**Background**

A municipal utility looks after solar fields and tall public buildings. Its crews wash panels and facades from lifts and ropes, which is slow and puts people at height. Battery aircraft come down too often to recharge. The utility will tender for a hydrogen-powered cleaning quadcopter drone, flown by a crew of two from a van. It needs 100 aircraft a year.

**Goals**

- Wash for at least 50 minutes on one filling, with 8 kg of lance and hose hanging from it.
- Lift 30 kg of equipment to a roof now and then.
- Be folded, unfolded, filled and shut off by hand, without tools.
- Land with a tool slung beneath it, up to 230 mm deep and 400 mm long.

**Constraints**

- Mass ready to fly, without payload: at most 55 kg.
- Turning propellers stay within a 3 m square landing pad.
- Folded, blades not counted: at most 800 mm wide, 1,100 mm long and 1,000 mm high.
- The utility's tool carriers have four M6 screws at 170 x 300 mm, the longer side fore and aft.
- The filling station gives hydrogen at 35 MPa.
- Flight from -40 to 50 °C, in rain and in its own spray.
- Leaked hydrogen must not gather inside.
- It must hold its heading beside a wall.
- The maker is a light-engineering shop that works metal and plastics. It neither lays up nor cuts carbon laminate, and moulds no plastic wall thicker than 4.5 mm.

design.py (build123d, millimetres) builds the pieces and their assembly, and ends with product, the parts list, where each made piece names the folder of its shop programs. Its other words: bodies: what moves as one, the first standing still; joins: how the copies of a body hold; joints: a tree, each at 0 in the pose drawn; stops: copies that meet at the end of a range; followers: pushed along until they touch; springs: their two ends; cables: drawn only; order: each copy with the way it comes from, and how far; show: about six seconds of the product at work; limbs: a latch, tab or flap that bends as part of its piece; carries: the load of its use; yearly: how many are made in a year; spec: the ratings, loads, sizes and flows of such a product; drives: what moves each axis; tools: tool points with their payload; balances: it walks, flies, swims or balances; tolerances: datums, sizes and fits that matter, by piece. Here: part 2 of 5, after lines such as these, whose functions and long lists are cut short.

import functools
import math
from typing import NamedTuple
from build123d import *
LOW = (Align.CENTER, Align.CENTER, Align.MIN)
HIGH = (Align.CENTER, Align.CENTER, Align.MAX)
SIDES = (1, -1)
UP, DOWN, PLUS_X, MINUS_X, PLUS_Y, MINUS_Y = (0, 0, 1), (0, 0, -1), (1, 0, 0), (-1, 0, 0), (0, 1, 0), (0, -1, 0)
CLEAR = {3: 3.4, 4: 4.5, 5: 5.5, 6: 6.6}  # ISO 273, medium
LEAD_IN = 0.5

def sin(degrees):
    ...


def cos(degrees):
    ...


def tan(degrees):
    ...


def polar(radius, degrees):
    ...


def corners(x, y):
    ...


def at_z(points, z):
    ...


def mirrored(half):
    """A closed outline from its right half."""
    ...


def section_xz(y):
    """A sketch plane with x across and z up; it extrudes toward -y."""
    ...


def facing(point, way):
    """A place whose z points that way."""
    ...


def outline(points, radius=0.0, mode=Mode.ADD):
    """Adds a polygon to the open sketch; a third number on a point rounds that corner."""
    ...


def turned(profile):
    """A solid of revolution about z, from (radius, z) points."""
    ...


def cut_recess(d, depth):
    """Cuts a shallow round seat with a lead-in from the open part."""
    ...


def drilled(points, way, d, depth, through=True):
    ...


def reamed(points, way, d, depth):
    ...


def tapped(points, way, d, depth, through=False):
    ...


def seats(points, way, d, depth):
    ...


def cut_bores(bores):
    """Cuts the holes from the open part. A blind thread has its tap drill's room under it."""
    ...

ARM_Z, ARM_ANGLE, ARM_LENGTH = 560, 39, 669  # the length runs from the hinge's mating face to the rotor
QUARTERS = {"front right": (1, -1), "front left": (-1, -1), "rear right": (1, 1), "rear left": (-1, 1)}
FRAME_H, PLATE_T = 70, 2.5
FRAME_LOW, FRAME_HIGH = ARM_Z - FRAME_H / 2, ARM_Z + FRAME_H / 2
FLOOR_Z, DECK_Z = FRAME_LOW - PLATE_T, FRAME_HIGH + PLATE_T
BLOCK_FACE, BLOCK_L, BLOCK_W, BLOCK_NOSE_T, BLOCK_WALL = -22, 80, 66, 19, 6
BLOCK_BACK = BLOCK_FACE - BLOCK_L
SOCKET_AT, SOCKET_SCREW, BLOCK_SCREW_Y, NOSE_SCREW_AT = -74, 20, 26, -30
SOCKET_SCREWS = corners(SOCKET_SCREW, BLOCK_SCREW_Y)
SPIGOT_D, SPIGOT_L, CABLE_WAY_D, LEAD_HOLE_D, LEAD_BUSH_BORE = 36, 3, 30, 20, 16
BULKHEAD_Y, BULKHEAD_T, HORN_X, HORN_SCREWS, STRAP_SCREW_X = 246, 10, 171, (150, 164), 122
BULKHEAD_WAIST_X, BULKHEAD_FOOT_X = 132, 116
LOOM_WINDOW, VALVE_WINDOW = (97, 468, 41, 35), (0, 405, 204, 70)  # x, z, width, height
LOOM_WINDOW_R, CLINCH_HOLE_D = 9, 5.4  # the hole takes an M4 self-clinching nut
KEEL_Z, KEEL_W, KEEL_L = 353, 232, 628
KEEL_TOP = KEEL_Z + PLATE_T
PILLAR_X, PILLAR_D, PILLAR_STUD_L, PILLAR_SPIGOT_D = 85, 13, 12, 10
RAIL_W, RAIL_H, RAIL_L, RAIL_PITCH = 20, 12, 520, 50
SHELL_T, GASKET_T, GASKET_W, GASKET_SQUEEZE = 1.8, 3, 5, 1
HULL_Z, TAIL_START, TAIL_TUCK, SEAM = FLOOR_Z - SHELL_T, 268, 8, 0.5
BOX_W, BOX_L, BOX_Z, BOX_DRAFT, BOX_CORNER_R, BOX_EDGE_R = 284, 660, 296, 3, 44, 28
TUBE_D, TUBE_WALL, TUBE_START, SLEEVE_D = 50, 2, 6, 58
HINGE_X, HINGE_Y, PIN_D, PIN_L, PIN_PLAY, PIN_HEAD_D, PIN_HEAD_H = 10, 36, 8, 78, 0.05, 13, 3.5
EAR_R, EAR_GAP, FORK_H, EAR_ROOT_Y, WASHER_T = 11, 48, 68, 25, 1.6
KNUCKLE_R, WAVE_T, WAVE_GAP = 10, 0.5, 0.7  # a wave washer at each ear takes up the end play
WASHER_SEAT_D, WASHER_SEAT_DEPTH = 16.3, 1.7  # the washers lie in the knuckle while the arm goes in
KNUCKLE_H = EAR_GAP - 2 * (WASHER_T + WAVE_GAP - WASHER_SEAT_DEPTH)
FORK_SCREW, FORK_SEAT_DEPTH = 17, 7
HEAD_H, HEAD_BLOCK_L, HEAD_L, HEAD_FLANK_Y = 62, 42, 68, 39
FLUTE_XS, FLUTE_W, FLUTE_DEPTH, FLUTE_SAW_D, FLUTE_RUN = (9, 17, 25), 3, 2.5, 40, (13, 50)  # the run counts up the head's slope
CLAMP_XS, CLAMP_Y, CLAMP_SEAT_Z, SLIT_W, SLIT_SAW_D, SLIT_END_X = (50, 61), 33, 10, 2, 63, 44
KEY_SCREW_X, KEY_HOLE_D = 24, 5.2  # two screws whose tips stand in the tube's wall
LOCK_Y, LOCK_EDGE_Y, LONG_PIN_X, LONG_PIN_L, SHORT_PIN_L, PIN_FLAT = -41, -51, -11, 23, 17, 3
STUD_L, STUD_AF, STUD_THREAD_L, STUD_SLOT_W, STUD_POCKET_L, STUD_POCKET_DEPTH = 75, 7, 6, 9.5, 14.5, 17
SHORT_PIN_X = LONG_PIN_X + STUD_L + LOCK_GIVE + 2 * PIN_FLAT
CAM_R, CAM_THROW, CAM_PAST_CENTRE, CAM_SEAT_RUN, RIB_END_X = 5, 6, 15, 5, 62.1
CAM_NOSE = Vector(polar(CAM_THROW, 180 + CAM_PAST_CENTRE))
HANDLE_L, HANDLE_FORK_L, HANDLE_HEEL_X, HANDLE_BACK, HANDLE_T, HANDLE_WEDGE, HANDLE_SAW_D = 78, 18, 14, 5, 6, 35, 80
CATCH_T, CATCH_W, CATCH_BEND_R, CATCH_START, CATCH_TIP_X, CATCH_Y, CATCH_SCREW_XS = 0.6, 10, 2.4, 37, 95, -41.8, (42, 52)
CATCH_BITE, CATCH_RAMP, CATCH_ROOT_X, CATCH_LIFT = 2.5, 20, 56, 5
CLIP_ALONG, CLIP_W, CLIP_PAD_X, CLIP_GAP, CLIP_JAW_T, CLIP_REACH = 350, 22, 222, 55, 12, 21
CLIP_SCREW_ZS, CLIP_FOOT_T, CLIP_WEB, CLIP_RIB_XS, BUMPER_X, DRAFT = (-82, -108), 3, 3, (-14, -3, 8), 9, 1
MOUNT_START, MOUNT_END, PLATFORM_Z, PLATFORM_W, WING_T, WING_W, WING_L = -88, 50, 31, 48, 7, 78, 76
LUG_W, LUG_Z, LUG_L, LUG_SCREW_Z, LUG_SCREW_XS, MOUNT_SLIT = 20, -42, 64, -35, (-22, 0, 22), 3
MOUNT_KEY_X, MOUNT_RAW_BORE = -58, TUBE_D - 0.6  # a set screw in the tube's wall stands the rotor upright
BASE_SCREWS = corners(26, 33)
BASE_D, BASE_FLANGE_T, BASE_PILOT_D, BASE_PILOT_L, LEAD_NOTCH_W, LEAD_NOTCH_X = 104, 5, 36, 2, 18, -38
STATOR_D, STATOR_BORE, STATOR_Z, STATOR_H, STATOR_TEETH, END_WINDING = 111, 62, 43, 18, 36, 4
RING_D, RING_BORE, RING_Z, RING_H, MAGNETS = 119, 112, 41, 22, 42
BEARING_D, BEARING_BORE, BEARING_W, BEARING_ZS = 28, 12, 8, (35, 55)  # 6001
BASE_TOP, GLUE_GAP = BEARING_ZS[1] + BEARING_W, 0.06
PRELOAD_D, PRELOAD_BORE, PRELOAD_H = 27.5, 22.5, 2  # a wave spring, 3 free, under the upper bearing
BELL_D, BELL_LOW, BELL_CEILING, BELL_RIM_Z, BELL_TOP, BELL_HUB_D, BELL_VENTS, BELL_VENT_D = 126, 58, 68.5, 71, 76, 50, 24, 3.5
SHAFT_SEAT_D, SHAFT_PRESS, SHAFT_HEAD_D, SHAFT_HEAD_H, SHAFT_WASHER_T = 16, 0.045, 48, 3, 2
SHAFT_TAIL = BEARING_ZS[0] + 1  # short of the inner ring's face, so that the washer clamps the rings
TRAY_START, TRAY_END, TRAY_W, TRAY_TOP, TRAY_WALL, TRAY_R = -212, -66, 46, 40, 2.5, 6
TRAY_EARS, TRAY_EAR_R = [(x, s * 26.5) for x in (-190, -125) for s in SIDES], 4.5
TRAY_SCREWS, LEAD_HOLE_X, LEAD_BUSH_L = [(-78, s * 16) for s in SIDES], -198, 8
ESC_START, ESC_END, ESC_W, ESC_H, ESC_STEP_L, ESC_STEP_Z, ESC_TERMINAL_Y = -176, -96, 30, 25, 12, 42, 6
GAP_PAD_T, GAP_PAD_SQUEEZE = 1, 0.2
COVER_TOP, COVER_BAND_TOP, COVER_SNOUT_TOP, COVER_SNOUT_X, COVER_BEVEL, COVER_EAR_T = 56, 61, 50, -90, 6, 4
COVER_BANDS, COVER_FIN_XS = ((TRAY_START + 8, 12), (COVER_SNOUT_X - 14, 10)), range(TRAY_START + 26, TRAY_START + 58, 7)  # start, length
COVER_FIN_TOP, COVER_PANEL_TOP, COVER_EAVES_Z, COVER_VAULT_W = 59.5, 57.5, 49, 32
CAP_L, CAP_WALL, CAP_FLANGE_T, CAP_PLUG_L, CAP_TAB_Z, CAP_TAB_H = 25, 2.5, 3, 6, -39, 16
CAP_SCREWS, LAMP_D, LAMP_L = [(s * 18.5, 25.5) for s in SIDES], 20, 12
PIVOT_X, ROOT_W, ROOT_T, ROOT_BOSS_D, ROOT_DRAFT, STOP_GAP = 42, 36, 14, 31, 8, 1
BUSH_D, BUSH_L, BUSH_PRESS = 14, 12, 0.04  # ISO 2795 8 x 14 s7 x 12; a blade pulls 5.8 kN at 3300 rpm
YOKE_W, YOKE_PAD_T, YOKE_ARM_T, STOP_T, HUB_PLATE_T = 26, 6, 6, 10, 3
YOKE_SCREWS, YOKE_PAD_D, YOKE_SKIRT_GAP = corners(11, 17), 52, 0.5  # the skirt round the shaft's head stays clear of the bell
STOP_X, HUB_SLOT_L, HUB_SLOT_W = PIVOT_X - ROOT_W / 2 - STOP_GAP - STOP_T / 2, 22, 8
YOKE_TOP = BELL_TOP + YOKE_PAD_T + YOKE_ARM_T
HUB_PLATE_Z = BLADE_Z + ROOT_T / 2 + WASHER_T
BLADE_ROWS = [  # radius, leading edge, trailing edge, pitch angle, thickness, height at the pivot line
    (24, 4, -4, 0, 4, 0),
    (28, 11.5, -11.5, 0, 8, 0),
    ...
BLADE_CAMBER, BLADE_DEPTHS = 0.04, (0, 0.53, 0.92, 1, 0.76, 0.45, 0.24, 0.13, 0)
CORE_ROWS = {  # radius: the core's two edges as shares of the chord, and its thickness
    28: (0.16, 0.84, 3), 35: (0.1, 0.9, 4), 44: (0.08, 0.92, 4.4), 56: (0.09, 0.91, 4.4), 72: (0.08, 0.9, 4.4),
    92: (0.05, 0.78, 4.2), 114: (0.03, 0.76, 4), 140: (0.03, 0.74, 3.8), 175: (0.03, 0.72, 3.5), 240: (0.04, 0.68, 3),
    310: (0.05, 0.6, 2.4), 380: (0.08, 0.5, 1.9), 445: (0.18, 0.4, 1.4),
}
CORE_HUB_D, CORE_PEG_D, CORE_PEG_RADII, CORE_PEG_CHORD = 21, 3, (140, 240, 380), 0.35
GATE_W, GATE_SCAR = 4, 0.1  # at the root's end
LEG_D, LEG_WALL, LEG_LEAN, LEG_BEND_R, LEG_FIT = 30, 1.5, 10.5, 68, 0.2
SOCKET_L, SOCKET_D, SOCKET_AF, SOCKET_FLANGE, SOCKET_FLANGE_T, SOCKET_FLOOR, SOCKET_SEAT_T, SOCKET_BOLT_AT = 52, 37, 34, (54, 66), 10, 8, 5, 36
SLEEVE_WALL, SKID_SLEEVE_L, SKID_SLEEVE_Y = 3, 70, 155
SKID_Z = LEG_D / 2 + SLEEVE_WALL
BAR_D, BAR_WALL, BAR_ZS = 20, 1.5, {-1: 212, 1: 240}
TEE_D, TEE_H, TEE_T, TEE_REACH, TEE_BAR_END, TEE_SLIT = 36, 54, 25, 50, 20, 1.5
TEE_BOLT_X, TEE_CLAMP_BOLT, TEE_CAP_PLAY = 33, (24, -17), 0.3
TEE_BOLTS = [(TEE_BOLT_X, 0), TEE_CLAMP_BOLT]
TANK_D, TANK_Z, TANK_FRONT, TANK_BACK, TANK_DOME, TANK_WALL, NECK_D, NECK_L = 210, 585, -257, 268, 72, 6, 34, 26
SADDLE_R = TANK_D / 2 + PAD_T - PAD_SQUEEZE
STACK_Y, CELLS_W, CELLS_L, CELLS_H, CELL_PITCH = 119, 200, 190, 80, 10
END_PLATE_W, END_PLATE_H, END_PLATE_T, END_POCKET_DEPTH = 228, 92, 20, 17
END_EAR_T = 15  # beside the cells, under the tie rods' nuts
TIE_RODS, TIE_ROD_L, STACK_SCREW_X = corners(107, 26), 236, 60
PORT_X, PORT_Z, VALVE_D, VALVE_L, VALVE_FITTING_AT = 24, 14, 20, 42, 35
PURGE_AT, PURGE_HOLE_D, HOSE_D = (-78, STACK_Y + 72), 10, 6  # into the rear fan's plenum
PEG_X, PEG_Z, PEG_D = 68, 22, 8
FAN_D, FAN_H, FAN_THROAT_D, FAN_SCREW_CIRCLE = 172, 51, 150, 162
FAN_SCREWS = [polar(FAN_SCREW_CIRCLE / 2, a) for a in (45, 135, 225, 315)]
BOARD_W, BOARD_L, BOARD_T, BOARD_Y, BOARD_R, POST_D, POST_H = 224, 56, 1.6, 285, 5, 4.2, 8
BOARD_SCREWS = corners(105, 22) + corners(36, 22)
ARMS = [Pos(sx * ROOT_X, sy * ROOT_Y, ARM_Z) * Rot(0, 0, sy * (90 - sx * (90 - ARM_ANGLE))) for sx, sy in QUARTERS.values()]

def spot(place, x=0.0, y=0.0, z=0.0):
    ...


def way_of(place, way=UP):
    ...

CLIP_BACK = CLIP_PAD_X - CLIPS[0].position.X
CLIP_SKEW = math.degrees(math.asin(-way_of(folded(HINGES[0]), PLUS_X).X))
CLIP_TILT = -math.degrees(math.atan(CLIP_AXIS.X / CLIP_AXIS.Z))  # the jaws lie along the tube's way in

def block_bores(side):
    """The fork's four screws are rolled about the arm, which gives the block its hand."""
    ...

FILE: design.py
def corner_block(side):
    front, back = BLOCK_FACE - BLOCK_NOSE_T, BLOCK_BACK + BLOCK_WALL
    with BuildPart() as block:
        with BuildSketch():
            with Locations((BLOCK_FACE - BLOCK_L / 2, 0)):
                RectangleRounded(BLOCK_L, BLOCK_W, 3)
            with Locations(((front + back) / 2, 0)):
                RectangleRounded(front - back, 2 * BLOCK_SCREW_Y - 11, 8.5, mode=Mode.SUBTRACT)
            with Locations((SOCKET_AT, 0)):
                SlotOverall(BLOCK_W - 8, 2 * SOCKET_SCREW - 12, rotation=90, mode=Mode.SUBTRACT)
        extrude(amount=FRAME_H / 2, both=True)
        with Locations(facing((BLOCK_FACE, 0, 0), PLUS_X)):
            CounterSinkHole(SPIGOT_D / 2, SPIGOT_D / 2 + LEAD_IN, BLOCK_NOSE_T + 4, 90)
        cut_bores(block_bores(side))
    return block.part


def make_right_block():
    return corner_block(1)


def make_left_block():
    return corner_block(-1)


BULKHEAD_BORES = (
    tapped([(s * x, 0, FRAME_HIGH) for s in SIDES for x in (*HORN_SCREWS, STRAP_SCREW_X)], DOWN, 5, 11)
    + tapped([(s * x, 0, FRAME_LOW) for s in SIDES for x in HORN_SCREWS], UP, 5, 11)
    + tapped([(s * PILLAR_X, 0, KEEL_TOP) for s in SIDES], UP, 5, 11)
)


def make_bulkhead():
    """Ties the left and right arms together under the cylinder, and carries keel and payload."""
    half = [(BULKHEAD_FOOT_X, KEEL_TOP, 4), (BULKHEAD_WAIST_X, FRAME_LOW, 5.5), (HORN_X, FRAME_LOW, 0), (HORN_X, FRAME_HIGH, 0)]
    x, z, w, h = LOOM_WINDOW
    with BuildPart() as bulkhead:
        with BuildSketch(Plane.XZ):
            outline([*half, *[(-x, z, r) for x, z, r in reversed(half)]])
            with Locations((0, TANK_Z + SADDLE_R)):
                SlotCenterToCenter(2 * SADDLE_R, 2 * SADDLE_R, rotation=90, mode=Mode.SUBTRACT)
            with Locations(*[(s * x, z) for s in SIDES]):
                RectangleRounded(w, h, LOOM_WINDOW_R, mode=Mode.SUBTRACT)
            with Locations(VALVE_WINDOW[:2]):
                RectangleRounded(*VALVE_WINDOW[2:], 20, mode=Mode.SUBTRACT)
            with Locations(*[(s * (HORN_X + SADDLE_R) / 2, ARM_Z) for s in SIDES]):
                RectangleRounded(40, 32, 8, mode=Mode.SUBTRACT)
        extrude(amount=BULKHEAD_T / 2, both=True)
        cut_bores(BULKHEAD_BORES)
    return bulkhead.part


STACK_SCREWS = [(x, s * STACK_Y + y) for s in SIDES for x, y in corners(STACK_SCREW_X, (CELLS_L + END_PLATE_T) / 2)]
KEEL_FAN_SCREWS = [(x, s * STACK_Y + y) for s in SIDES for x, y in FAN_SCREWS]
KEEL_BOARD_SCREWS = [(x, s * BOARD_Y + y) for s in SIDES for x, y in BOARD_SCREWS]
KEEL_PURGES = [(s * PURGE_AT[0], s * PURGE_AT[1]) for s in SIDES]
KEEL_BORES = drilled(at_z(KEEL_BOARD_SCREWS, PLATE_T), DOWN, POST_D, PLATE_T)  # for M3 self-clinching standoffs


def make_keel_plate():
    with BuildPart() as keel:
        with BuildSketch():
            RectangleRounded(KEEL_W, KEEL_L, 16)
            with Locations(*[(0, s * STACK_Y) for s in SIDES]):
                Circle(FAN_THROAT_D / 2, mode=Mode.SUBTRACT)
            with Locations(*STACK_SCREWS, *corners(PILLAR_X, BULKHEAD_Y)):
                Circle(CLEAR[5] / 2, mode=Mode.SUBTRACT)
            with Locations(*KEEL_FAN_SCREWS):
                Circle(CLEAR[4] / 2, mode=Mode.SUBTRACT)
            with Locations(*KEEL_PURGES):
                Circle(PURGE_HOLE_D / 2, mode=Mode.SUBTRACT)
            with Locations(*[(0, s * BOARD_Y) for s in SIDES]):
                SlotOverall(BOARD_W - 24, 28, mode=Mode.SUBTRACT)
        extrude(amount=PLATE_T)
        cut_bores(KEEL_BORES)
    return keel.part


PILLAR_H = KEEL_Z - BOX_Z
PILLAR_BORES = tapped([(0, 0, 0)], UP, 6, 13)
PILLAR_THREAD = (5, PILLAR_H + PILLAR_STUD_L, PILLAR_H + 2)  # size, tip, end


def make_payload_pillar():
    """Hexagon bar: its stud holds the keel to a bulkhead, its foot takes a payload rail."""
    top = PILLAR_H + PILLAR_STUD_L
    with BuildPart() as pillar:
        with BuildSketch(Plane.XY.offset(SHELL_T)):
            RegularPolygon(PILLAR_D / 2, 6, major_radius=False)
        extrude(amount=PILLAR_H - SHELL_T)
        Cylinder(PILLAR_SPIGOT_D / 2, SHELL_T, align=LOW)
        add(turned([(0, PILLAR_H), (2.5, PILLAR_H), (2.5, top - LEAD_IN), (2.5 - LEAD_IN, top), (0, top)]))
        cut_bores(PILLAR_BORES)
    return pillar.part


RAIL_BORES = drilled([(0, s * BULKHEAD_Y, 0) for s in SIDES], UP, CLEAR[6], RAIL_H) + tapped(
    [(0, k * RAIL_PITCH, 0) for k in range(-4, 5)], UP, 6, RAIL_H, through=True
)


def make_payload_rail():
    """The posts that carry the cleaning lance, a winch or a cargo box screw into any of its M6 holes."""
    with BuildPart() as rail:
        Box(RAIL_W, RAIL_L, RAIL_H, align=LOW)
        cut_bores(RAIL_BORES)
    return rail.part


# ================================================================ Arm hinge and lock

FORK_BORES = (
    seats([(0, y, z) for y, z in corners(FORK_SCREW, FORK_SCREW)], MINUS_X, 11, FORK_SEAT_DEPTH)
    + drilled([(-FORK_SEAT_DEPTH, y, z) for y, z in corners(FORK_SCREW, FORK_SCREW)], MINUS_X, CLEAR[6], -BLOCK_FACE - FORK_SEAT_DEPTH)
    + reamed([(HINGE_X, HINGE_Y, FORK_H / 2)], DOWN, PIN_D, FORK_H)
    + reamed([(LONG_PIN_X, LOCK_Y, LONG_PIN_L / 2)], DOWN, PIN_D, LONG_PIN_L)
)
STUD_POCKET_Y = LOCK_Y + STUD_SLOT_W / 2 + 1 - STUD_POCKET_L / 2


def about_axis(half):
    """A section that is the same above and below, from its upper half."""
    return [*half, *[(y, -z, *r) for y, z, *r in reversed(half)]]


def make_hinge_fork():
    ear_y, lug_z = HINGE_Y + EAR_R, LONG_PIN_L / 2
    section = about_axis([(EAR_ROOT_Y + 1, EAR_GAP / 2, 6.5), (ear_y, EAR_GAP / 2), (ear_y, FORK_H / 2),
                          (-16, FORK_H / 2, 4), (-33, lug_z, 6.5), (LOCK_EDGE_Y - 2, lug_z, 3)])
    with BuildPart() as fork:
        with BuildSketch(Plane.YZ.offset(BLOCK_FACE)):
            outline(section)
        extrude(amount=HINGE_X + EAR_R - BLOCK_FACE)
        with BuildSketch():  # in plan: the base, and the ears round the pin
            outline([(BLOCK_FACE, -ear_y - 10), (0, -ear_y - 10), (0, EAR_ROOT_Y), (HINGE_X + EAR_R, EAR_ROOT_Y, EAR_R - 0.1),
                     (HINGE_X + EAR_R, ear_y, EAR_R - 0.1), (0, ear_y, 10), (BLOCK_FACE, BLOCK_W / 2)])
        extrude(amount=FORK_H, both=True, mode=Mode.INTERSECT)
        with BuildSketch(Plane.YZ):
            Rectangle(2 * ear_y, EAR_GAP)
        extrude(amount=HINGE_X + EAR_R, mode=Mode.SUBTRACT)
        with Locations(facing((BLOCK_FACE, 0, 0), MINUS_X)):
            spigot = (SPIGOT_D - 0.1) / 2
            add(turned([(0, 0), (spigot, 0), (spigot, SPIGOT_L - LEAD_IN), (spigot - LEAD_IN, SPIGOT_L), (0, SPIGOT_L)]))
        with Locations(facing((0, 0, 0), PLUS_X)):
            CounterSinkHole(CABLE_WAY_D / 2, CABLE_WAY_D / 2 + 1, SPIGOT_L - BLOCK_FACE, 90)
        with BuildSketch(Plane.YZ), Locations((STUD_POCKET_Y, 0)):
            SlotOverall(STUD_POCKET_L, STUD_SLOT_W)
        extrude(amount=-STUD_POCKET_DEPTH, mode=Mode.SUBTRACT)
        cut_bores(FORK_BORES)
    return fork.part


RIB_Z = LONG_PIN_L / 2
HEAD_SLOPE = [(-32, RIB_Z), (-16, HEAD_H / 2)]  # y and z of its foot and its top
HEAD_BORES = (
    reamed([(HINGE_X, HINGE_Y, KNUCKLE_H / 2)], DOWN, PIN_D, KNUCKLE_H)
    + seats([(x, CLAMP_Y, KNUCKLE_H / 2) for x in CLAMP_XS], DOWN, 8, KNUCKLE_H / 2 - CLAMP_SEAT_Z)
    + drilled([(x, CLAMP_Y, CLAMP_SEAT_Z) for x in CLAMP_XS], DOWN, CLEAR[4], CLAMP_SEAT_Z)
    + tapped([(x, CLAMP_Y, -SLIT_W / 2) for x in CLAMP_XS], DOWN, 4, CLAMP_SEAT_Z, through=True)
    + tapped([(x, CATCH_Y, RIB_Z) for x in CATCH_SCREW_XS], DOWN, 3, RIB_Z - STUD_SLOT_W / 2, through=True)
)
WASHER_SEATS = [bore for s in SIDES for bore in seats([(HINGE_X, HINGE_Y, s * KNUCKLE_H / 2)], (0, 0, -s), WASHER_SEAT_D, WASHER_SEAT_DEPTH)]
KEY_BORES = [bore for s in SIDES for bore in tapped([(KEY_SCREW_X, 0, s * HEAD_H / 2)], (0, 0, -s), 5, (HEAD_H - TUBE_D) / 2 + 0.5, through=True)]
SLIT_SAW_Y = TUBE_D / 2 - 1 + SLIT_SAW_D / 2
CHANNEL_Y = LOCK_Y + STUD_AF / 2 / cos(30) + 0.05  # the stud may stand on a corner
CAM_SEAT = Vector(SHORT_PIN_X, LOCK_Y + CAM_SEAT_RUN / 2) + CAM_NOSE


def flute_ends(side):
    """The y and z between which the saw's centre runs, for the flutes of the upper or the lower slope."""
    foot, top = map(Vector, HEAD_SLOPE)
    up = (top - foot).normalized()
    ends = [foot + up * run + Vector(-up.Y, up.X) * (FLUTE_SAW_D / 2 - FLUTE_DEPTH) for run in FLUTE_RUN]
    return [Vector(end.X, side * end.Y) for end in ends]


def make_arm_head():
    """A slit socket for the tube, with the knuckle and the clamp's lug on one side and the lock's two ribs on the other."""
    knuckle_y, corner_r = HINGE_Y + KNUCKLE_R, 8.5
    with BuildPart() as head:
        with BuildSketch(Plane.YZ):
            outline(about_axis([(knuckle_y, KNUCKLE_H / 2), (21, KNUCKLE_H / 2, corner_r), (13, HEAD_H / 2, 4),
                                (*HEAD_SLOPE[1], 4), (*HEAD_SLOPE[0], corner_r), (LOCK_EDGE_Y, RIB_Z, 2)]))
        extrude(amount=HEAD_BLOCK_L)
        with BuildSketch():
            outline([(0, 2 * LOCK_EDGE_Y), (HEAD_BLOCK_L, 2 * LOCK_EDGE_Y), (HEAD_BLOCK_L, HEAD_FLANK_Y),
                     (HINGE_X + 4, knuckle_y, 6), (0, knuckle_y, KNUCKLE_R)])
        extrude(amount=HEAD_H, both=True, mode=Mode.INTERSECT)
        for edge_y, half, end in ((LOCK_EDGE_Y, RIB_Z, RIB_END_X), (HEAD_FLANK_Y, CLAMP_SEAT_Z, HEAD_L)):  # ribs, lug
            with BuildSketch(Plane.YZ.offset(HEAD_BLOCK_L)) as sleeve_section:
                Circle(SLEEVE_D / 2)
                outline(about_axis([(0, half), (edge_y, half, 2)]))
                fillet([v for v in sleeve_section.vertices() if abs(abs(v.Y) - half) < 0.01 and abs(v.X) < SLEEVE_D / 2], corner_r)
            extrude(amount=end - HEAD_BLOCK_L)
        with Locations(facing((HEAD_L, 0, 0), PLUS_X)):
            CounterSinkHole(TUBE_D / 2, TUBE_D / 2 + LEAD_IN, HEAD_L - TUBE_START, 90)
        with Locations(facing((0, 0, 0), MINUS_X)):
            CounterSinkHole(CABLE_WAY_D / 2, CABLE_WAY_D / 2 + 1, TUBE_START, 90)
        with BuildSketch(), Locations(((HEAD_L + SLIT_END_X) / 2, SLIT_SAW_Y)):
            SlotCenterToCenter(HEAD_L - SLIT_END_X, SLIT_SAW_D)
        extrude(amount=SLIT_W / 2, both=True, mode=Mode.SUBTRACT)
        with Locations((0, CHANNEL_Y, 0)):
            Box(HEAD_L, HEAD_H, STUD_SLOT_W, align=(Align.MIN, Align.MAX, Align.CENTER), mode=Mode.SUBTRACT)
        with BuildSketch(), Locations(CAM_SEAT):  # the hollow whose lip keeps the cam from rolling off the ribs
            SlotCenterToCenter(CAM_SEAT_RUN, 2 * CAM_R, rotation=90)
        extrude(amount=HEAD_H / 2, both=True, mode=Mode.SUBTRACT)
        with BuildSketch(*[Plane.YZ.offset(x) for x in FLUTE_XS]):
            for start, end in map(flute_ends, SIDES):
                SlotCenterPoint((start + end) / 2, end, FLUTE_SAW_D)
        extrude(amount=FLUTE_W / 2, both=True, mode=Mode.SUBTRACT)
        cut_bores(HEAD_BORES + WASHER_SEATS + KEY_BORES)
    return head.part


PIN_R = (PIN_D - PIN_PLAY) / 2
PIN_SHOULDER = SEAM - FORK_H  # short of the lower ear's face, so that the nut draws the head down
PIN_THREAD = (6, -PIN_L, PIN_SHOULDER - 1.5)  # size, tip, end
PIN_TAIL_R = PIN_THREAD[0] / 2
HINGE_PIN_PROFILE = [(0, PIN_HEAD_H), (PIN_HEAD_D / 2 - LEAD_IN, PIN_HEAD_H), (PIN_HEAD_D / 2, PIN_HEAD_H - LEAD_IN), (PIN_HEAD_D / 2, 0),
                     (PIN_R, 0), (PIN_R, PIN_SHOULDER + LEAD_IN), (PIN_R - LEAD_IN, PIN_SHOULDER), (PIN_TAIL_R, PIN_SHOULDER),
                     (PIN_TAIL_R, LEAD_IN - PIN_L), (PIN_TAIL_R - LEAD_IN, -PIN_L), (0, -PIN_L)]
PIN_HEAD_AF = 11


def make_hinge_pin():
    """Solid through both ears; its thread lies outside the fork."""
    with BuildPart() as pin:
        add(turned(HINGE_PIN_PROFILE))
        Box(PIN_HEAD_AF, 2 * PIN_HEAD_D, 3 * FORK_H, mode=Mode.INTERSECT)
    return pin.part


def lock_pin_profile(length):
    return [(0, -length / 2), (PIN_R - LEAD_IN, -length / 2), (PIN_R, LEAD_IN - length / 2),
            (PIN_R, length / 2 - LEAD_IN), (PIN_R - LEAD_IN, length / 2), (0, length / 2)]


LONG_PIN_BORES = tapped([(PIN_FLAT, 0, 0)], MINUS_X, 4, PIN_FLAT + PIN_R, through=True)
SHORT_PIN_BORES = drilled([(PIN_FLAT, 0, 0)], MINUS_X, CLEAR[4], 2 * PIN_FLAT)


def lock_pin(length, flats, bores):
    with BuildPart() as pin:
        add(turned(lock_pin_profile(length)))
        with Locations(*[(s * (PIN_FLAT + PIN_D / 2), 0, 0) for s in flats]):
            Box(PIN_D, PIN_D, STUD_SLOT_W, mode=Mode.SUBTRACT)
        cut_bores(bores)
    return pin.part


def make_long_pin():
    return lock_pin(LONG_PIN_L, [1], LONG_PIN_BORES)


def make_short_pin():
    return lock_pin(SHORT_PIN_L, SIDES, SHORT_PIN_BORES)


HANDLE_TUBE_Y = -LOCK_Y - TUBE_D / 2
HANDLE_BORES = reamed([(0, 0, SHORT_PIN_L / 2)], DOWN, PIN_D, SHORT_PIN_L)


def make_lock_handle():
    """A toggle whose round nose turns in the ribs' hollow. Shut, it lies past centre with its lever on the tube; open, its heel meets the ribs."""
    flank, belly = CAM_NOSE.Y - CAM_R, HANDLE_BACK + HANDLE_T
    tip = CAM_NOSE.X - CAM_R / tan(HANDLE_WEDGE / 2)
    with BuildPart() as handle:
        with BuildSketch():
            outline([(tip, flank, CAM_R), (HANDLE_HEEL_X, flank, 2), (HANDLE_HEEL_X, HANDLE_BACK, 3.5),
                     (30, HANDLE_BACK, 40), (56, HANDLE_TUBE_Y - 5, 12), (66, HANDLE_TUBE_Y - 5, 4),
                     (HANDLE_L - 3, HANDLE_BACK, 1), (HANDLE_L, HANDLE_BACK + 3, 1),
                     (68, HANDLE_TUBE_Y, 8), (54, HANDLE_TUBE_Y, 16), (29, belly, 40), (tip + (belly - flank) / tan(HANDLE_WEDGE), belly, 6)])
        extrude(amount=SHORT_PIN_L / 2, both=True)
        with Locations((HANDLE_FORK_L - HANDLE_SAW_D / 2, 0, 0)):
            Cylinder(HANDLE_SAW_D / 2, STUD_SLOT_W, mode=Mode.SUBTRACT)
        cut_bores(HANDLE_BORES)
    return handle.part


CATCH_LOW = SHORT_PIN_L / 2 - CATCH_BITE
CATCH_TOOTH_H = RIB_Z - CATCH_BEND_R - CATCH_LOW


def make_lock_catch():
    """A leaf on the rib, whose tooth drops behind the shut lever. The lever lifts it by its ramp; to open, a finger lifts it with 6 N."""
    edge, top = CATCH_Y - CATCH_W / 2, RIB_Z + CATCH_T
    with BuildPart() as catch:
        with BuildSketch(section_xz(CATCH_Y)):
            outline([(CATCH_START, RIB_Z), (CATCH_TIP_X, RIB_Z, CATCH_BEND_R), (CATCH_TIP_X, CATCH_LOW), (CATCH_TIP_X + CATCH_T, CATCH_LOW),
                     (CATCH_TIP_X + CATCH_T, top, CATCH_BEND_R + CATCH_T), (CATCH_START, top)])
        extrude(amount=CATCH_W / 2, both=True)
        with BuildSketch(Plane.YZ.offset(CATCH_TIP_X)):
            outline([(edge, CATCH_LOW), (edge + CATCH_TOOTH_H / tan(CATCH_RAMP), CATCH_LOW), (edge, CATCH_LOW + CATCH_TOOTH_H)])
        extrude(amount=CATCH_T, mode=Mode.SUBTRACT)
        cut_bores(drilled([(x, CATCH_Y, RIB_Z) for x in CATCH_SCREW_XS], UP, CLEAR[3], CATCH_T))
    return catch.part


CLIP_BORES = seats([(CLIP_BACK + CLIP_FOOT_T, 0, z) for z in CLIP_SCREW_ZS], PLUS_X, 9, 2 * TUBE_D) + drilled(
    [(CLIP_BACK + CLIP_FOOT_T, 0, z) for z in CLIP_SCREW_ZS], MINUS_X, CLEAR[4], CLIP_FOOT_T
)


def clip_moulding():
    """An I section: a web in the parting, a rim all round, and ribs across the outer jaw."""
    seat = -TUBE_D / 2 / cos(CLIP_SKEW) - CLIP_W / 2 * (tan(CLIP_SKEW) - tan(DRAFT)) - 0.05
    jaw, back = CLIP_GAP / 2, CLIP_GAP / 2 + CLIP_JAW_T
    foot, tilt = CLIP_SCREW_ZS[-1] - 11, Rot(0, 0, CLIP_TILT)
    mouth = [(CLIP_REACH, -back - 3, 4), (CLIP_REACH, -jaw, 4), (seat, -jaw, 9), (seat, jaw, 9), (CLIP_REACH, jaw, 4), (CLIP_REACH, back, 4)]
    with BuildSketch() as profile:
        outline([(CLIP_BACK, foot), (CLIP_BACK + 14, foot), (2, -back - 22, 8), (2, -back - 10, 2),
                 *[(*tuple(spot(tilt, x, z))[:2], r) for x, z, r in mouth],
                 (CLIP_BACK, back / cos(CLIP_TILT) + CLIP_BACK * tan(CLIP_TILT), 6)], 4)
    with BuildSketch() as pockets:
        add(offset(profile.sketch, -CLIP_FOOT_T, mode=Mode.PRIVATE))
        with Locations(*[tilt * Pos(x, jaw + CLIP_JAW_T / 2) for x in CLIP_RIB_XS]):
            Rectangle(2, CLIP_JAW_T, mode=Mode.SUBTRACT)
    with BuildPart() as clip:
        extrude(Plane.XZ * profile.sketch, amount=CLIP_W / 2, taper=DRAFT)
        extrude(Plane.XZ.offset(CLIP_W / 2) * pockets.sketch, amount=(CLIP_WEB - CLIP_W) / 2, taper=DRAFT, mode=Mode.SUBTRACT)
        mirror(about=Plane.XZ)
    return clip.part


def make_arm_clip():
    """Takes a folded arm behind two rubber bumpers. Its gusset runs down to the hull."""
    with BuildPart() as clip:
        add(clip_moulding())
        cut_bores(CLIP_BORES)
    return clip.part


# ================================================================ Motor pod

MOUNT_BORES = (
    drilled(at_z(BASE_SCREWS, PLATFORM_Z), DOWN, CLEAR[4], WING_T)
    + tapped(at_z(TRAY_SCREWS, PLATFORM_Z), DOWN, 4, 7)
    + tapped([(MOUNT_KEY_X, 0, PLATFORM_Z)], DOWN, 5, PLATFORM_Z - TUBE_D / 2 + 0.5, through=True)
    + tapped([(MOUNT_END, y, z) for y, z in CAP_SCREWS], MINUS_X, 3, 8)
    + drilled([(x, LUG_W / 2, LUG_SCREW_Z) for x in LUG_SCREW_XS], MINUS_Y, CLEAR[5], LUG_W / 2)
    + tapped([(x, -LUG_W / 2, LUG_SCREW_Z) for x in LUG_SCREW_XS], PLUS_Y, 5, (LUG_W - MOUNT_SLIT) / 2, through=True)
)
LUG_ROOT_Z = -math.sqrt((SLEEVE_D / 2) ** 2 - (LUG_W / 2) ** 2)


def mount_section():
    """The extrusion: a ring with a winged platform above and a lug below."""
    with BuildSketch() as section:
        Circle(SLEEVE_D / 2)
        outline(mirrored([(PLATFORM_W / 2, 0), (PLATFORM_W / 2, PLATFORM_Z - WING_T), (WING_W / 2, PLATFORM_Z - WING_T), (WING_W / 2, PLATFORM_Z)]))
        outline([(LUG_W / 2, 0), (LUG_W / 2, LUG_Z, 2), (-LUG_W / 2, LUG_Z, 2), (-LUG_W / 2, 0)])
        Circle(MOUNT_RAW_BORE / 2, mode=Mode.SUBTRACT)
    return section.sketch


def make_motor_mount():
    wing = [(MOUNT_START - 1, PLATFORM_W / 2), (-WING_L / 2 - 10, PLATFORM_W / 2, 8), (-WING_L / 2 + 4, WING_W / 2 + 1, 4)]
    wing += [(WING_L / 2 - 4, WING_W / 2 + 1, 4), (MOUNT_END - 5, PLATFORM_W / 2, 8), (MOUNT_END + 1, PLATFORM_W / 2),
             (MOUNT_END + 1, WING_W), (MOUNT_START - 1, WING_W)]
    with BuildPart() as mount:
        extrude(Plane.YZ.offset(MOUNT_START) * mount_section(), amount=MOUNT_END - MOUNT_START)
        with Locations(facing((MOUNT_START, 0, 0), MINUS_X)):
            CounterSinkHole(TUBE_D / 2, TUBE_D / 2 + LEAD_IN, MOUNT_END - MOUNT_START, 90)
        with BuildSketch(Plane.XY.offset(PLATFORM_Z)):
            for s in SIDES:
                outline([(x, s * y, *r) for x, y, *r in wing])
        extrude(amount=-WING_T, mode=Mode.SUBTRACT)
        with Locations(*[(s * (LUG_L / 2 + TUBE_D), 0, LUG_ROOT_Z) for s in SIDES]):
            Box(2 * TUBE_D, TUBE_D, TUBE_D, align=HIGH, mode=Mode.SUBTRACT)
        Box(-2 * MOUNT_START, MOUNT_SLIT, TUBE_D, align=HIGH, mode=Mode.SUBTRACT)
        with Locations((0, 0, PLATFORM_Z)):
            cut_recess(BASE_PILOT_D, BASE_PILOT_L + 0.5)
        cut_bores(MOUNT_BORES)
    return mount.part


BASE_FLANGE_Z, BASE_LOW = PLATFORM_Z + BASE_FLANGE_T, PLATFORM_Z - BASE_PILOT_L
BASE_OUTSIDE = [  # from the top down
    (18 - LEAD_IN, BASE_TOP), (18, BASE_TOP - LEAD_IN), (18, STATOR_Z + STATOR_H),
    ((STATOR_BORE - GLUE_GAP) / 2 - LEAD_IN, STATOR_Z + STATOR_H), ((STATOR_BORE - GLUE_GAP) / 2, STATOR_Z + STATOR_H - LEAD_IN),
    ((STATOR_BORE - GLUE_GAP) / 2, STATOR_Z), (STATOR_BORE / 2 + 2, STATOR_Z), (STATOR_BORE / 2 + 2, BASE_FLANGE_Z),
    (BASE_D / 2 - 1, BASE_FLANGE_Z), (BASE_D / 2, BASE_FLANGE_Z - 1), (BASE_D / 2, PLATFORM_Z),
    (BASE_PILOT_D / 2 - 0.05, PLATFORM_Z), (BASE_PILOT_D / 2 - 0.05, BASE_LOW + LEAD_IN), (BASE_PILOT_D / 2 - 0.05 - LEAD_IN, BASE_LOW),
]
SEAT_R = (BEARING_D - 0.02) / 2  # 28 N7: the lower bearing takes the lift, against its shoulder
FLOAT_R, PRELOAD_Z = (BEARING_D + 0.02) / 2, BEARING_ZS[1] - PRELOAD_H  # 28 G7: the upper one slides on its spring
BASE_INSIDE = [  # from the bottom up
    (SEAT_R + LEAD_IN, BASE_LOW), (SEAT_R, BASE_LOW + LEAD_IN), (SEAT_R, BEARING_ZS[0] + BEARING_W), (12, BEARING_ZS[0] + BEARING_W),
    (12, PRELOAD_Z), (FLOAT_R, PRELOAD_Z), (FLOAT_R, BASE_TOP - LEAD_IN), (FLOAT_R + LEAD_IN, BASE_TOP),
]
BASE_BORES = (
    tapped(at_z(BASE_SCREWS, BASE_FLANGE_Z), DOWN, 4, BASE_FLANGE_T, through=True)
    + drilled(at_z([polar(24, a) for a in range(0, 360, 36)], STATOR_Z + STATOR_H), DOWN, 10, STATOR_Z + STATOR_H - PLATFORM_Z)
    + drilled(at_z([polar(42, a) for a in (0, 26, -26, 78, -78, 102, -102, 152, -152)], BASE_FLANGE_Z), DOWN, 12, BASE_FLANGE_T)
)


def make_motor_base():
    with BuildPart() as base:
        add(turned(BASE_OUTSIDE + BASE_INSIDE))
        with BuildSketch(Plane.XY.offset(PLATFORM_Z)), Locations((LEAD_NOTCH_X, 0)):
            RectangleRounded(BASE_D / 2, LEAD_NOTCH_W, 5.5, align=(Align.MAX, Align.CENTER))
        extrude(amount=BASE_FLANGE_T, mode=Mode.SUBTRACT)
        cut_bores(BASE_BORES)
    return base.part


RING_TOP = RING_Z + RING_H

BELL_OUTSIDE = [(BELL_HUB_D / 2, BELL_TOP), (BELL_HUB_D / 2 + 8, BELL_RIM_Z), (BELL_D / 2 - 1.5, BELL_RIM_Z),
                (BELL_D / 2, BELL_RIM_Z - 1.5), (BELL_D / 2, BELL_LOW)]
BELL_INSIDE = [  # from the mouth up
    ((RING_D + GLUE_GAP) / 2 + LEAD_IN, BELL_LOW), ((RING_D + GLUE_GAP) / 2, BELL_LOW + LEAD_IN), ((RING_D + GLUE_GAP) / 2, RING_TOP),
    (RING_BORE / 2 + 2, RING_TOP), (RING_BORE / 2 + 2, BELL_CEILING), (SHAFT_SEAT_D / 2, BELL_CEILING),
    (SHAFT_SEAT_D / 2, BELL_TOP - LEAD_IN), (SHAFT_SEAT_D / 2 + LEAD_IN, BELL_TOP),
]
BELL_BORES = tapped(at_z(YOKE_SCREWS, BELL_TOP), DOWN, 4, BELL_TOP - BELL_CEILING, through=True) + [
    bore for a in range(0, 360, 360 // BELL_VENTS)
    for bore in drilled(at_z([polar(BELL_D / 2, a + 7.5)], (RING_TOP + BELL_CEILING) / 2), (*polar(-1, a + 7.5), 0), BELL_VENT_D, 6)
]


def make_motor_bell():
    with BuildPart() as bell:
        add(turned(BELL_OUTSIDE + BELL_INSIDE))
        cut_bores(BELL_BORES)
    return bell.part


SHAFT_PROFILE = [  # from the tail up
    (0, SHAFT_TAIL), (BEARING_BORE / 2 - LEAD_IN, SHAFT_TAIL), (BEARING_BORE / 2, SHAFT_TAIL + LEAD_IN), (BEARING_BORE / 2, BASE_TOP),
    (SHAFT_SEAT_D / 2 - LEAD_IN, BASE_TOP), ((SHAFT_SEAT_D + SHAFT_PRESS) / 2, BASE_TOP + 1.5), ((SHAFT_SEAT_D + SHAFT_PRESS) / 2, BELL_TOP),
    (SHAFT_HEAD_D / 2 - 0.03, BELL_TOP), (SHAFT_HEAD_D / 2 - 0.03, BELL_TOP + SHAFT_HEAD_H - LEAD_IN),
    (SHAFT_HEAD_D / 2 - 0.03 - LEAD_IN, BELL_TOP + SHAFT_HEAD_H), (0, BELL_TOP + SHAFT_HEAD_H),
]
SHAFT_BORES = tapped([(0, 0, SHAFT_TAIL)], UP, 5, 13)
SHAFT_HEAD_BORES = drilled(at_z(YOKE_SCREWS, BELL_TOP + SHAFT_HEAD_H), DOWN, CLEAR[4], SHAFT_HEAD_H)


def make_motor_shaft():
    """Pressed into the bell from above. Its head, screwed between bell and yoke, takes the propeller's moment and centres the yoke."""
    with BuildPart() as shaft:
        add(turned(SHAFT_PROFILE))
        cut_bores(SHAFT_BORES + SHAFT_HEAD_BORES)
    return shaft.part


SPACER_D, SPACER_BORE, SPACER_L = 16, BEARING_BORE + 0.1, BEARING_ZS[1] - BEARING_ZS[0] - BEARING_W
SPACER_OUTSIDE = [(SPACER_D / 2 - 0.3, SPACER_L), (SPACER_D / 2, SPACER_L - 0.3), (SPACER_D / 2, 0)]
SPACER_INSIDE = [(SPACER_BORE / 2, 0), (SPACER_BORE / 2, SPACER_L - LEAD_IN), (SPACER_BORE / 2 + LEAD_IN, SPACER_L)]


def make_bearing_spacer():
    """Lets the shaft's screw clamp both inner rings."""
    with BuildPart() as spacer:
        add(turned(SPACER_OUTSIDE + SPACER_INSIDE))
    return spacer.part


TRAY_FLOOR, TRAY_STEP_X = TUBE_D / 2 + TRAY_WALL, MOUNT_START - 1
TRAY_BORES = (
    tapped(at_z(TRAY_EARS, TRAY_TOP), DOWN, 3, 8)
    + drilled(at_z(TRAY_SCREWS, PLATFORM_Z + TRAY_WALL), DOWN, CLEAR[4], TRAY_WALL)
    + drilled([(LEAD_HOLE_X, 0, TRAY_FLOOR)], DOWN, LEAD_HOLE_D, TRAY_WALL)
)


def tray_plan():
    with BuildSketch() as plan:
        with Locations(((TRAY_START + TRAY_END) / 2, 0)):
            RectangleRounded(TRAY_END - TRAY_START, TRAY_W, TRAY_R)
        with Locations(*TRAY_EARS):
            Circle(TRAY_EAR_R)
        fillet([v for v in plan.vertices() if abs(abs(v.Y) - TRAY_W / 2) < 0.01 and min(abs(v.X - x) for x, _ in TRAY_EARS) < TRAY_EAR_R], 3.5)
    return plan.sketch


def make_controller_tray():
    """Lies along the tube and steps up onto the mount; with the cover, it is the controller's heat sink."""
    with BuildPart() as tray:
        extrude(Pos(0, 0, TUBE_D / 2) * tray_plan(), amount=TRAY_TOP - TUBE_D / 2)
        with Locations((TRAY_STEP_X, 0, PLATFORM_Z)):
            Box(TUBE_D, 2 * TRAY_W, TUBE_D, align=(Align.MIN, Align.CENTER, Align.MAX), mode=Mode.SUBTRACT)
        for end, floor in ((TRAY_STEP_X, TRAY_FLOOR), (TRAY_END, PLATFORM_Z + TRAY_WALL)):
            with BuildSketch(Plane.XY.offset(floor)), Locations(((TRAY_START + end) / 2, 0)):
                RectangleRounded(end - TRAY_START - 2 * TRAY_WALL, TRAY_W - 2 * TRAY_WALL, TRAY_R - TRAY_WALL)
            extrude(amount=TRAY_TOP, mode=Mode.SUBTRACT)
        with Locations((TRAY_END, 0, PLATFORM_Z + TRAY_WALL)):
            Box(4 * TRAY_WALL, LEAD_NOTCH_W, TRAY_TOP, align=LOW, mode=Mode.SUBTRACT)
        cut_bores(TRAY_BORES)
    return tray.part


ESC_TOP = TRAY_FLOOR + ESC_H
COVER_POCKETS = [  # end, width, ceiling
    (COVER_SNOUT_X, TRAY_W - 2 * TRAY_WALL, COVER_EAVES_Z),
    (TRAY_END, COVER_VAULT_W, COVER_SNOUT_TOP - TRAY_WALL),
    (COVER_SNOUT_X, COVER_VAULT_W, ESC_TOP + GAP_PAD_T - GAP_PAD_SQUEEZE),
]
COVER_BORES = drilled(at_z(TRAY_EARS, TRAY_TOP), UP, CLEAR[3], COVER_EAR_T)


def make_controller_cover():
    """A finned lid in the rotor's wash, which cools the controller through a pad. It has a band at each end and a low snout over the motor's leads."""
    arches = [(TRAY_START, COVER_SNOUT_X - TRAY_START, COVER_TOP), (COVER_SNOUT_X, TRAY_END - COVER_SNOUT_X, COVER_SNOUT_TOP),
              *[(*band, COVER_BAND_TOP) for band in COVER_BANDS]]
    with BuildPart() as cover:
        for start, length, top in arches:
            with BuildSketch(Plane.YZ.offset(start)):
                outline(mirrored([(TRAY_W / 2, TRAY_TOP), (TRAY_W / 2, top - COVER_BEVEL), (TRAY_W / 2 - COVER_BEVEL, top)]))
            extrude(amount=length)
        with Locations(*[(x, 0, COVER_TOP) for x in COVER_FIN_XS]):
            Box(2.5, TRAY_W - 14, COVER_FIN_TOP - COVER_TOP, align=LOW)
        with Locations((COVER_SNOUT_X - 40, 0, COVER_TOP)):
            Box(38, TRAY_W - 18, COVER_PANEL_TOP - COVER_TOP, align=LOW)
        extrude(Pos(0, 0, TRAY_TOP) * tray_plan(), amount=COVER_BAND_TOP, mode=Mode.INTERSECT)
        extrude(Pos(0, 0, TRAY_TOP) * tray_plan(), amount=COVER_EAR_T)
        for end, width, ceiling in COVER_POCKETS:
            with BuildSketch(Plane.XY.offset(TRAY_TOP)), Locations(((TRAY_START + end) / 2, 0)):
                RectangleRounded(end - TRAY_START - 2 * TRAY_WALL, width, TRAY_R - TRAY_WALL)
            extrude(amount=ceiling - TRAY_TOP, mode=Mode.SUBTRACT)
        cut_bores(COVER_BORES)
    return cover.part


def cap_cup(wall=0.0):
    radius = SLEEVE_D / 2 - 1 - wall
    return turned([(0, 0), (radius, 0), (radius - (CAP_L - wall) * tan(DRAFT), CAP_L - wall, 12 - wall), (0, CAP_L - wall)])


def cap_tab(wall=0.0):
    root = -SLEEVE_D / 2 if wall else CAP_WALL - SLEEVE_D / 2
    with BuildPart() as tab:
        with BuildSketch():
            outline(mirrored([(10 - wall, CAP_TAB_Z + wall), (14 - wall, root)]), 1.5)
        extrude(amount=CAP_TAB_H - wall, taper=DRAFT)
    return tab.part


def make_end_cap():
    """Closes the tube, where three ribs centre it, and holds the position lamp; its tab is the pod's bumper. z points out along the arm."""
    plug = TUBE_D / 2 - TUBE_WALL - 0.2
    with BuildPart() as cap:
        with BuildSketch():
            Circle(SLEEVE_D / 2)
            outline(mirrored([(PLATFORM_W / 2, 0), (PLATFORM_W / 2, PLATFORM_Z)]), 2)
        extrude(amount=CAP_FLANGE_T)
        add([cap_cup(), cap_tab()])
        add([cap_cup(CAP_WALL), cap_tab(CAP_WALL)], mode=Mode.SUBTRACT)
        with BuildPart():
            with BuildSketch(Plane.XY.offset(CAP_L)), PolarLocations(plug + 2, 3, 90):
                Rectangle(16, 1.9)
            extrude(amount=-CAP_L - CAP_PLUG_L, taper=DRAFT / 2 + 0.1)
            add(cap_cup(CAP_WALL / 2) + turned([(0, 1), (plug, 1), (plug - 0.4, -CAP_PLUG_L), (0, -CAP_PLUG_L)]), mode=Mode.INTERSECT)
        cut_bores(drilled(at_z(CAP_SCREWS, 0), UP, CLEAR[3], CAP_FLANGE_T) + drilled([(0, 0, CAP_L)], DOWN, LAMP_D + 0.2, CAP_WALL))
    return cap.part


# ================================================================ Propeller

PIVOTS = [(s * PIVOT_X, 0) for s in SIDES]
YOKE_LUGS = [(s * STOP_X, 0) for s in SIDES]
YOKE_BORES = (
    reamed(at_z(PIVOTS, YOKE_TOP), DOWN, PIN_D, YOKE_ARM_T)
    + drilled(at_z(YOKE_SCREWS, BELL_TOP + YOKE_PAD_T), DOWN, CLEAR[4], YOKE_PAD_T - SHAFT_HEAD_H)
    + tapped(at_z(YOKE_LUGS, HUB_PLATE_Z), DOWN, 5, 11)
)
HUB_PLATE_BORES = reamed(at_z(PIVOTS, HUB_PLATE_T), DOWN, PIN_D, HUB_PLATE_T)
CORE_BORES = reamed([(0, 0, ROOT_T / 2)], DOWN, BUSH_D, ROOT_T)


def make_hub_yoke():
    """Its two lugs end the blades' fold and carry the hub plate, so that each blade bolt is held at both ends."""
    with BuildPart() as yoke:
        with Locations((0, 0, BELL_TOP + YOKE_SKIRT_GAP)):
            Cylinder(YOKE_PAD_D / 2, YOKE_PAD_T - YOKE_SKIRT_GAP, align=LOW)
        with BuildSketch(Plane.XY.offset(YOKE_TOP)):
            SlotCenterToCenter(2 * PIVOT_X, YOKE_W)
        extrude(amount=-YOKE_ARM_T)
        with Locations(*at_z(YOKE_LUGS, YOKE_TOP)):
            Box(STOP_T, YOKE_W, HUB_PLATE_Z - YOKE_TOP, align=LOW)
        with Locations(facing((0, 0, BELL_TOP + YOKE_SKIRT_GAP), DOWN)):
            cut_recess(SHAFT_HEAD_D, SHAFT_HEAD_H - YOKE_SKIRT_GAP)
        cut_bores(YOKE_BORES)
    return yoke.part


def make_hub_plate():
    with BuildPart() as plate:
        with BuildSketch():
            SlotCenterToCenter(2 * PIVOT_X, YOKE_W - 2)
            SlotOverall(HUB_SLOT_L, HUB_SLOT_W, mode=Mode.SUBTRACT)
            with Locations(*YOKE_LUGS):
                Circle(CLEAR[5] / 2, mode=Mode.SUBTRACT)
        extrude(amount=HUB_PLATE_T)
        cut_bores(HUB_PLATE_BORES)
    return plate.part


def mean_line(row, hand, share):
    """The point at that share of a row's chord, from the pivot."""
    radius, lead, trail, pitch, _, height = row
    y, camber = lead + (trail - lead) * share, BLADE_CAMBER * (lead - trail) / cos(pitch) * min(pitch / 10, 1)
    return Vector(radius - PIVOT_X, hand * y, height + y * tan(pitch) + 4 * camber * share * (1 - share))


def blade_section(row, hand, start, end, thickness, oval=False):
    """A cambered aerofoil with a full nose and a thin tail, which fades to an oval in the neck."""
    aerofoil, sides = 0 if oval else min(row[3] / BLADE_ROWS[-1][3], 1), []
    for side in SIDES:
        points = []
        for k, share in enumerate(BLADE_DEPTHS):
            depth = thickness / 2 * (aerofoil * share + (1 - aerofoil) * sin(22.5 * k))
            points.append(mean_line(row, hand, start + (end - start) * (1 - cos(22.5 * k)) / 2) + (0, 0, side * depth))
        sides.append(Edge.make_spline(points, parameters=list(range(9))))
    return Wire(sides)


@functools.cache
def blade_body(hand):
    """hand 1 turns anticlockwise, seen from above."""
    return Solid.make_loft([blade_section(row, hand, 0, 1, row[4]) for row in BLADE_ROWS])


@functools.cache
def core_body(hand):
    return Solid.make_loft([blade_section(row, hand, *CORE_ROWS[row[0]], oval=True) for row in BLADE_ROWS if row[0] in CORE_ROWS], ruled=True)


def boss(d, draft):
    """As high as the blade's root, and drafted both ways from the parting."""
    end = d / 2 - ROOT_T / 2 * tan(draft)
    return turned([(0, -ROOT_T / 2), (end, -ROOT_T / 2), (d / 2, 0), (end, ROOT_T / 2), (0, ROOT_T / 2)])


def core_pegs(hand):
    return [Solid.make_cylinder(CORE_PEG_D / 2, ROOT_T, Plane(mean_line(row, hand, CORE_PEG_CHORD) - (CORE_PEG_D, 0, ROOT_T / 2)))
            for row in BLADE_ROWS if row[0] in CORE_PEG_RADII]


def core_bosses(hand):
    """The hub that takes the bush, and pegs that reach the blade's faces and so centre the core in the second mould."""
    return [boss(CORE_HUB_D, DRAFT), *[peg & blade_body(hand) for peg in core_pegs(hand)]]


def gate_scar():
    """What is left of the core's gate when it is trimmed."""
    root = min(CORE_ROWS)
    thickness = CORE_ROWS[root][2]
    return Solid.make_box(2 * GATE_SCAR, GATE_W, thickness + 2 * GATE_SCAR, Plane((root - PIVOT_X - GATE_SCAR, -GATE_W / 2, -thickness / 2 - GATE_SCAR)))


def blade_core(hand):
    """The first of two shots, so that no wall is over 4.5 thick and the root has no voids."""
    with BuildPart() as core:
        add(core_body(hand))
        add(core_bosses(hand))
        cut_bores(CORE_BORES)
    return core.part


def blade(hand):
    with BuildPart() as part:
        add(blade_body(hand))
        add(boss(ROOT_BOSS_D, ROOT_DRAFT))
        add([boss(CORE_HUB_D, DRAFT), gate_scar(), *core_pegs(hand)], mode=Mode.SUBTRACT)
        add(core_body(hand), mode=Mode.SUBTRACT)
    return part.part


def make_ccw_blade():
    return blade(1)


def make_cw_blade():
    return blade(-1)


def make_ccw_core():
    return blade_core(1)


def make_cw_core():
    return blade_core(-1)


# ================================================================ Landing gear

SOCKETS = [arm * Pos(SOCKET_AT, 0, FLOOR_Z - ARM_Z) for arm in ARMS]
LEG_AXIS = Plane((0, 0, 0), x_dir=(cos(LEG_LEAN), 0, sin(LEG_LEAN)), z_dir=(sin(LEG_LEAN), 0, -cos(LEG_LEAN))).location  # in a socket; z runs down the leg
LEGS = [socket * LEG_AXIS for socket in SOCKETS]
SOCKET_BORES = (
    drilled(at_z(SOCKET_SCREWS, 0), DOWN, CLEAR[5], SOCKET_SEAT_T)
    + seats(at_z(SOCKET_SCREWS, -SOCKET_FLANGE_T - 6), UP, 10, SOCKET_FLANGE_T + 6 - SOCKET_SEAT_T)
    + drilled([spot(LEG_AXIS, 0, SOCKET_AF / 2, SOCKET_BOLT_AT)], way_of(LEG_AXIS, MINUS_Y), CLEAR[4], SOCKET_AF)
)


def make_leg_socket():
    with BuildPart() as socket:
        with BuildSketch():
            RectangleRounded(*SOCKET_FLANGE, 7)
        extrude(amount=-2 * SOCKET_FLANGE_T)
        split(bisect_by=Plane(LEG_AXIS).offset(SOCKET_FLANGE_T), keep=Keep.BOTTOM)
        with BuildSketch(Plane(LEG_AXIS).offset(SOCKET_FLANGE_T)):
            Circle(SOCKET_D / 2)
            Rectangle(2 * SOCKET_D, SOCKET_AF, mode=Mode.INTERSECT)
        extrude(amount=SOCKET_L - SOCKET_FLANGE_T)
        with Locations(LEG_AXIS * Pos(0, 0, SOCKET_L)):
            CounterSinkHole((LEG_D + LEG_FIT) / 2, (LEG_D + LEG_FIT) / 2 + LEAD_IN, SOCKET_L - SOCKET_FLOOR, 90)
        cut_bores(SOCKET_BORES)
    return socket.part


def on_leg(leg, z):
    """The point of a leg's axis at that height."""
    return spot(leg, z=(FLOOR_Z - z) / cos(LEG_LEAN))


LEG_PATH = [spot(LEGS[0], z=SOCKET_FLOOR), on_leg(LEGS[0], SKID_Z), on_leg(LEGS[2], SKID_Z), spot(LEGS[2], z=SOCKET_FLOOR)]
LEG_BORES = [bore for leg in LEGS[::2] for bore in drilled([spot(leg, 0, LEG_D / 2, SOCKET_BOLT_AT)], way_of(leg, MINUS_Y), CLEAR[4], LEG_D)]


def make_leg_frame():
    with BuildPart() as frame:
        with BuildLine():
            FilletPolyline(LEG_PATH, radius=LEG_BEND_R)
        with BuildSketch(Plane(LEG_PATH[0], z_dir=way_of(LEGS[0]))):
            Circle(LEG_D / 2)
            Circle(LEG_D / 2 - LEG_WALL, mode=Mode.SUBTRACT)
        sweep()
        cut_bores(LEG_BORES)
    return frame.part


def tee_place(leg, sx, sy):
    """x along the crossbar toward the middle; the leg lies in the xz plane."""
    up = way_of(leg, DOWN)
    return Plane(on_leg(leg, BAR_ZS[sy]), x_dir=(-sx, 0, 0), z_dir=(0, up.Y, up.Z)).location


TEES = [tee_place(leg, *quarter) for leg, quarter in zip(LEGS, QUARTERS.values())]
TEE_LEAN = math.degrees(math.asin(sin(LEG_LEAN) * cos(ARM_ANGLE)))


@functools.cache
def whole_tee():
    """Wraps the leg. The lower bolt draws its cheeks shut; the upper one pins the crossbar and clamps it under the cap."""
    with BuildPart() as tee:
        with BuildSketch(Plane.XZ):
            outline([(-2, 2 - TEE_H / 2), (27, 2 - TEE_H / 2, 6), (TEE_REACH - 9, -BAR_D / 2),
                     (TEE_REACH - 9, BAR_D / 2), (20, TEE_H / 2 - 6), (2, TEE_H / 2 - 6)])
        extrude(amount=TEE_T / 2, both=True)
        with Locations(facing((0, 0, 0), PLUS_X)):
            Cylinder(TEE_T / 2 - 0.1, TEE_REACH, align=LOW)
        with Locations(Rot(0, TEE_LEAN, 0)):
            Cylinder(TEE_D / 2, TEE_H)
            Cylinder(LEG_D / 2, 2 * TEE_H, mode=Mode.SUBTRACT)
        with Locations(*[Rot(0, TEE_LEAN + turn, 0) * Pos(0, 0, TEE_H / 2 - LEAD_IN) for turn in (0, 180)]):
            Cone(LEG_D / 2, LEG_D / 2 + 2 * LEAD_IN, 2 * LEAD_IN, align=LOW, mode=Mode.SUBTRACT)
        with Locations(facing((TEE_REACH, 0, 0), PLUS_X)):
            CounterSinkHole((BAR_D + LEG_FIT) / 2, (BAR_D + LEG_FIT) / 2 + LEAD_IN, TEE_REACH - TEE_BAR_END + SEAM, 90)
        Box(TEE_REACH, TEE_SLIT, 2 * TEE_H, align=(Align.MIN, Align.CENTER, Align.CENTER), mode=Mode.SUBTRACT)
        cut_bores(drilled([(x, TEE_T / 2, z) for x, z in TEE_BOLTS], MINUS_Y, CLEAR[4], TEE_T))
    return tee.part


def tee_cap_room(play, mode):
    with Locations((TEE_BAR_END - SEAM + TEE_CAP_PLAY - play, 0, 0)):
        Box(TEE_REACH, TEE_T, TEE_T + 2 * play, align=(Align.MIN, Align.MIN, Align.CENTER), mode=mode)


def make_tee():
    with BuildPart() as tee:
        add(whole_tee())
        tee_cap_room(TEE_CAP_PLAY, Mode.SUBTRACT)
    return tee.part


def make_tee_cap():
    """With its two caps off, a crossbar swings out and lets the belly box down between the legs."""
    with BuildPart() as cap:
        add(whole_tee())
        tee_cap_room(0, Mode.INTERSECT)
    return cap.part


def bar_length(tee):
    return 2 * (abs(tee.position.X) - TEE_BAR_END)


def bar_bores(tee):
    return drilled([(s * (abs(tee.position.X) - TEE_BOLT_X), BAR_D / 2, 0) for s in SIDES], MINUS_Y, CLEAR[4], BAR_D)


def crossbar(tee):
    with BuildPart() as bar:
        with BuildSketch(Plane.YZ):
            Circle(BAR_D / 2)
            Circle(BAR_D / 2 - BAR_WALL, mode=Mode.SUBTRACT)
        extrude(amount=bar_length(tee) / 2, both=True)
        cut_bores(bar_bores(tee))
    return bar.part


def make_front_crossbar():
    return crossbar(TEES[0])


def make_rear_crossbar():
    return crossbar(TEES[2])


def make_skid_sleeve():
    return sleeve(LEG_D + 2 * SLEEVE_WALL, LEG_D, SKID_SLEEVE_L)


# ================================================================ Fuel cell system

PEG_L = END_PLATE_T - END_POCKET_DEPTH
END_PLATE_BORES = (
    drilled(at_z(TIE_RODS, END_EAR_T), DOWN, CLEAR[5], END_EAR_T)
    + drilled([(s * PEG_X, PEG_Z, PEG_L) for s in SIDES], DOWN, PEG_D, PEG_L)
    + tapped([(s * STACK_SCREW_X, -END_PLATE_H / 2, END_PLATE_T / 2) for s in SIDES], PLUS_Y, 5, 11)
)
PORTS = [(s * PORT_X, PORT_Z) for s in SIDES]
PORT_BORES = tapped(at_z(PORTS, END_PLATE_T), DOWN, 10, END_PLATE_T, through=True)  # M10 x 1 gas ports
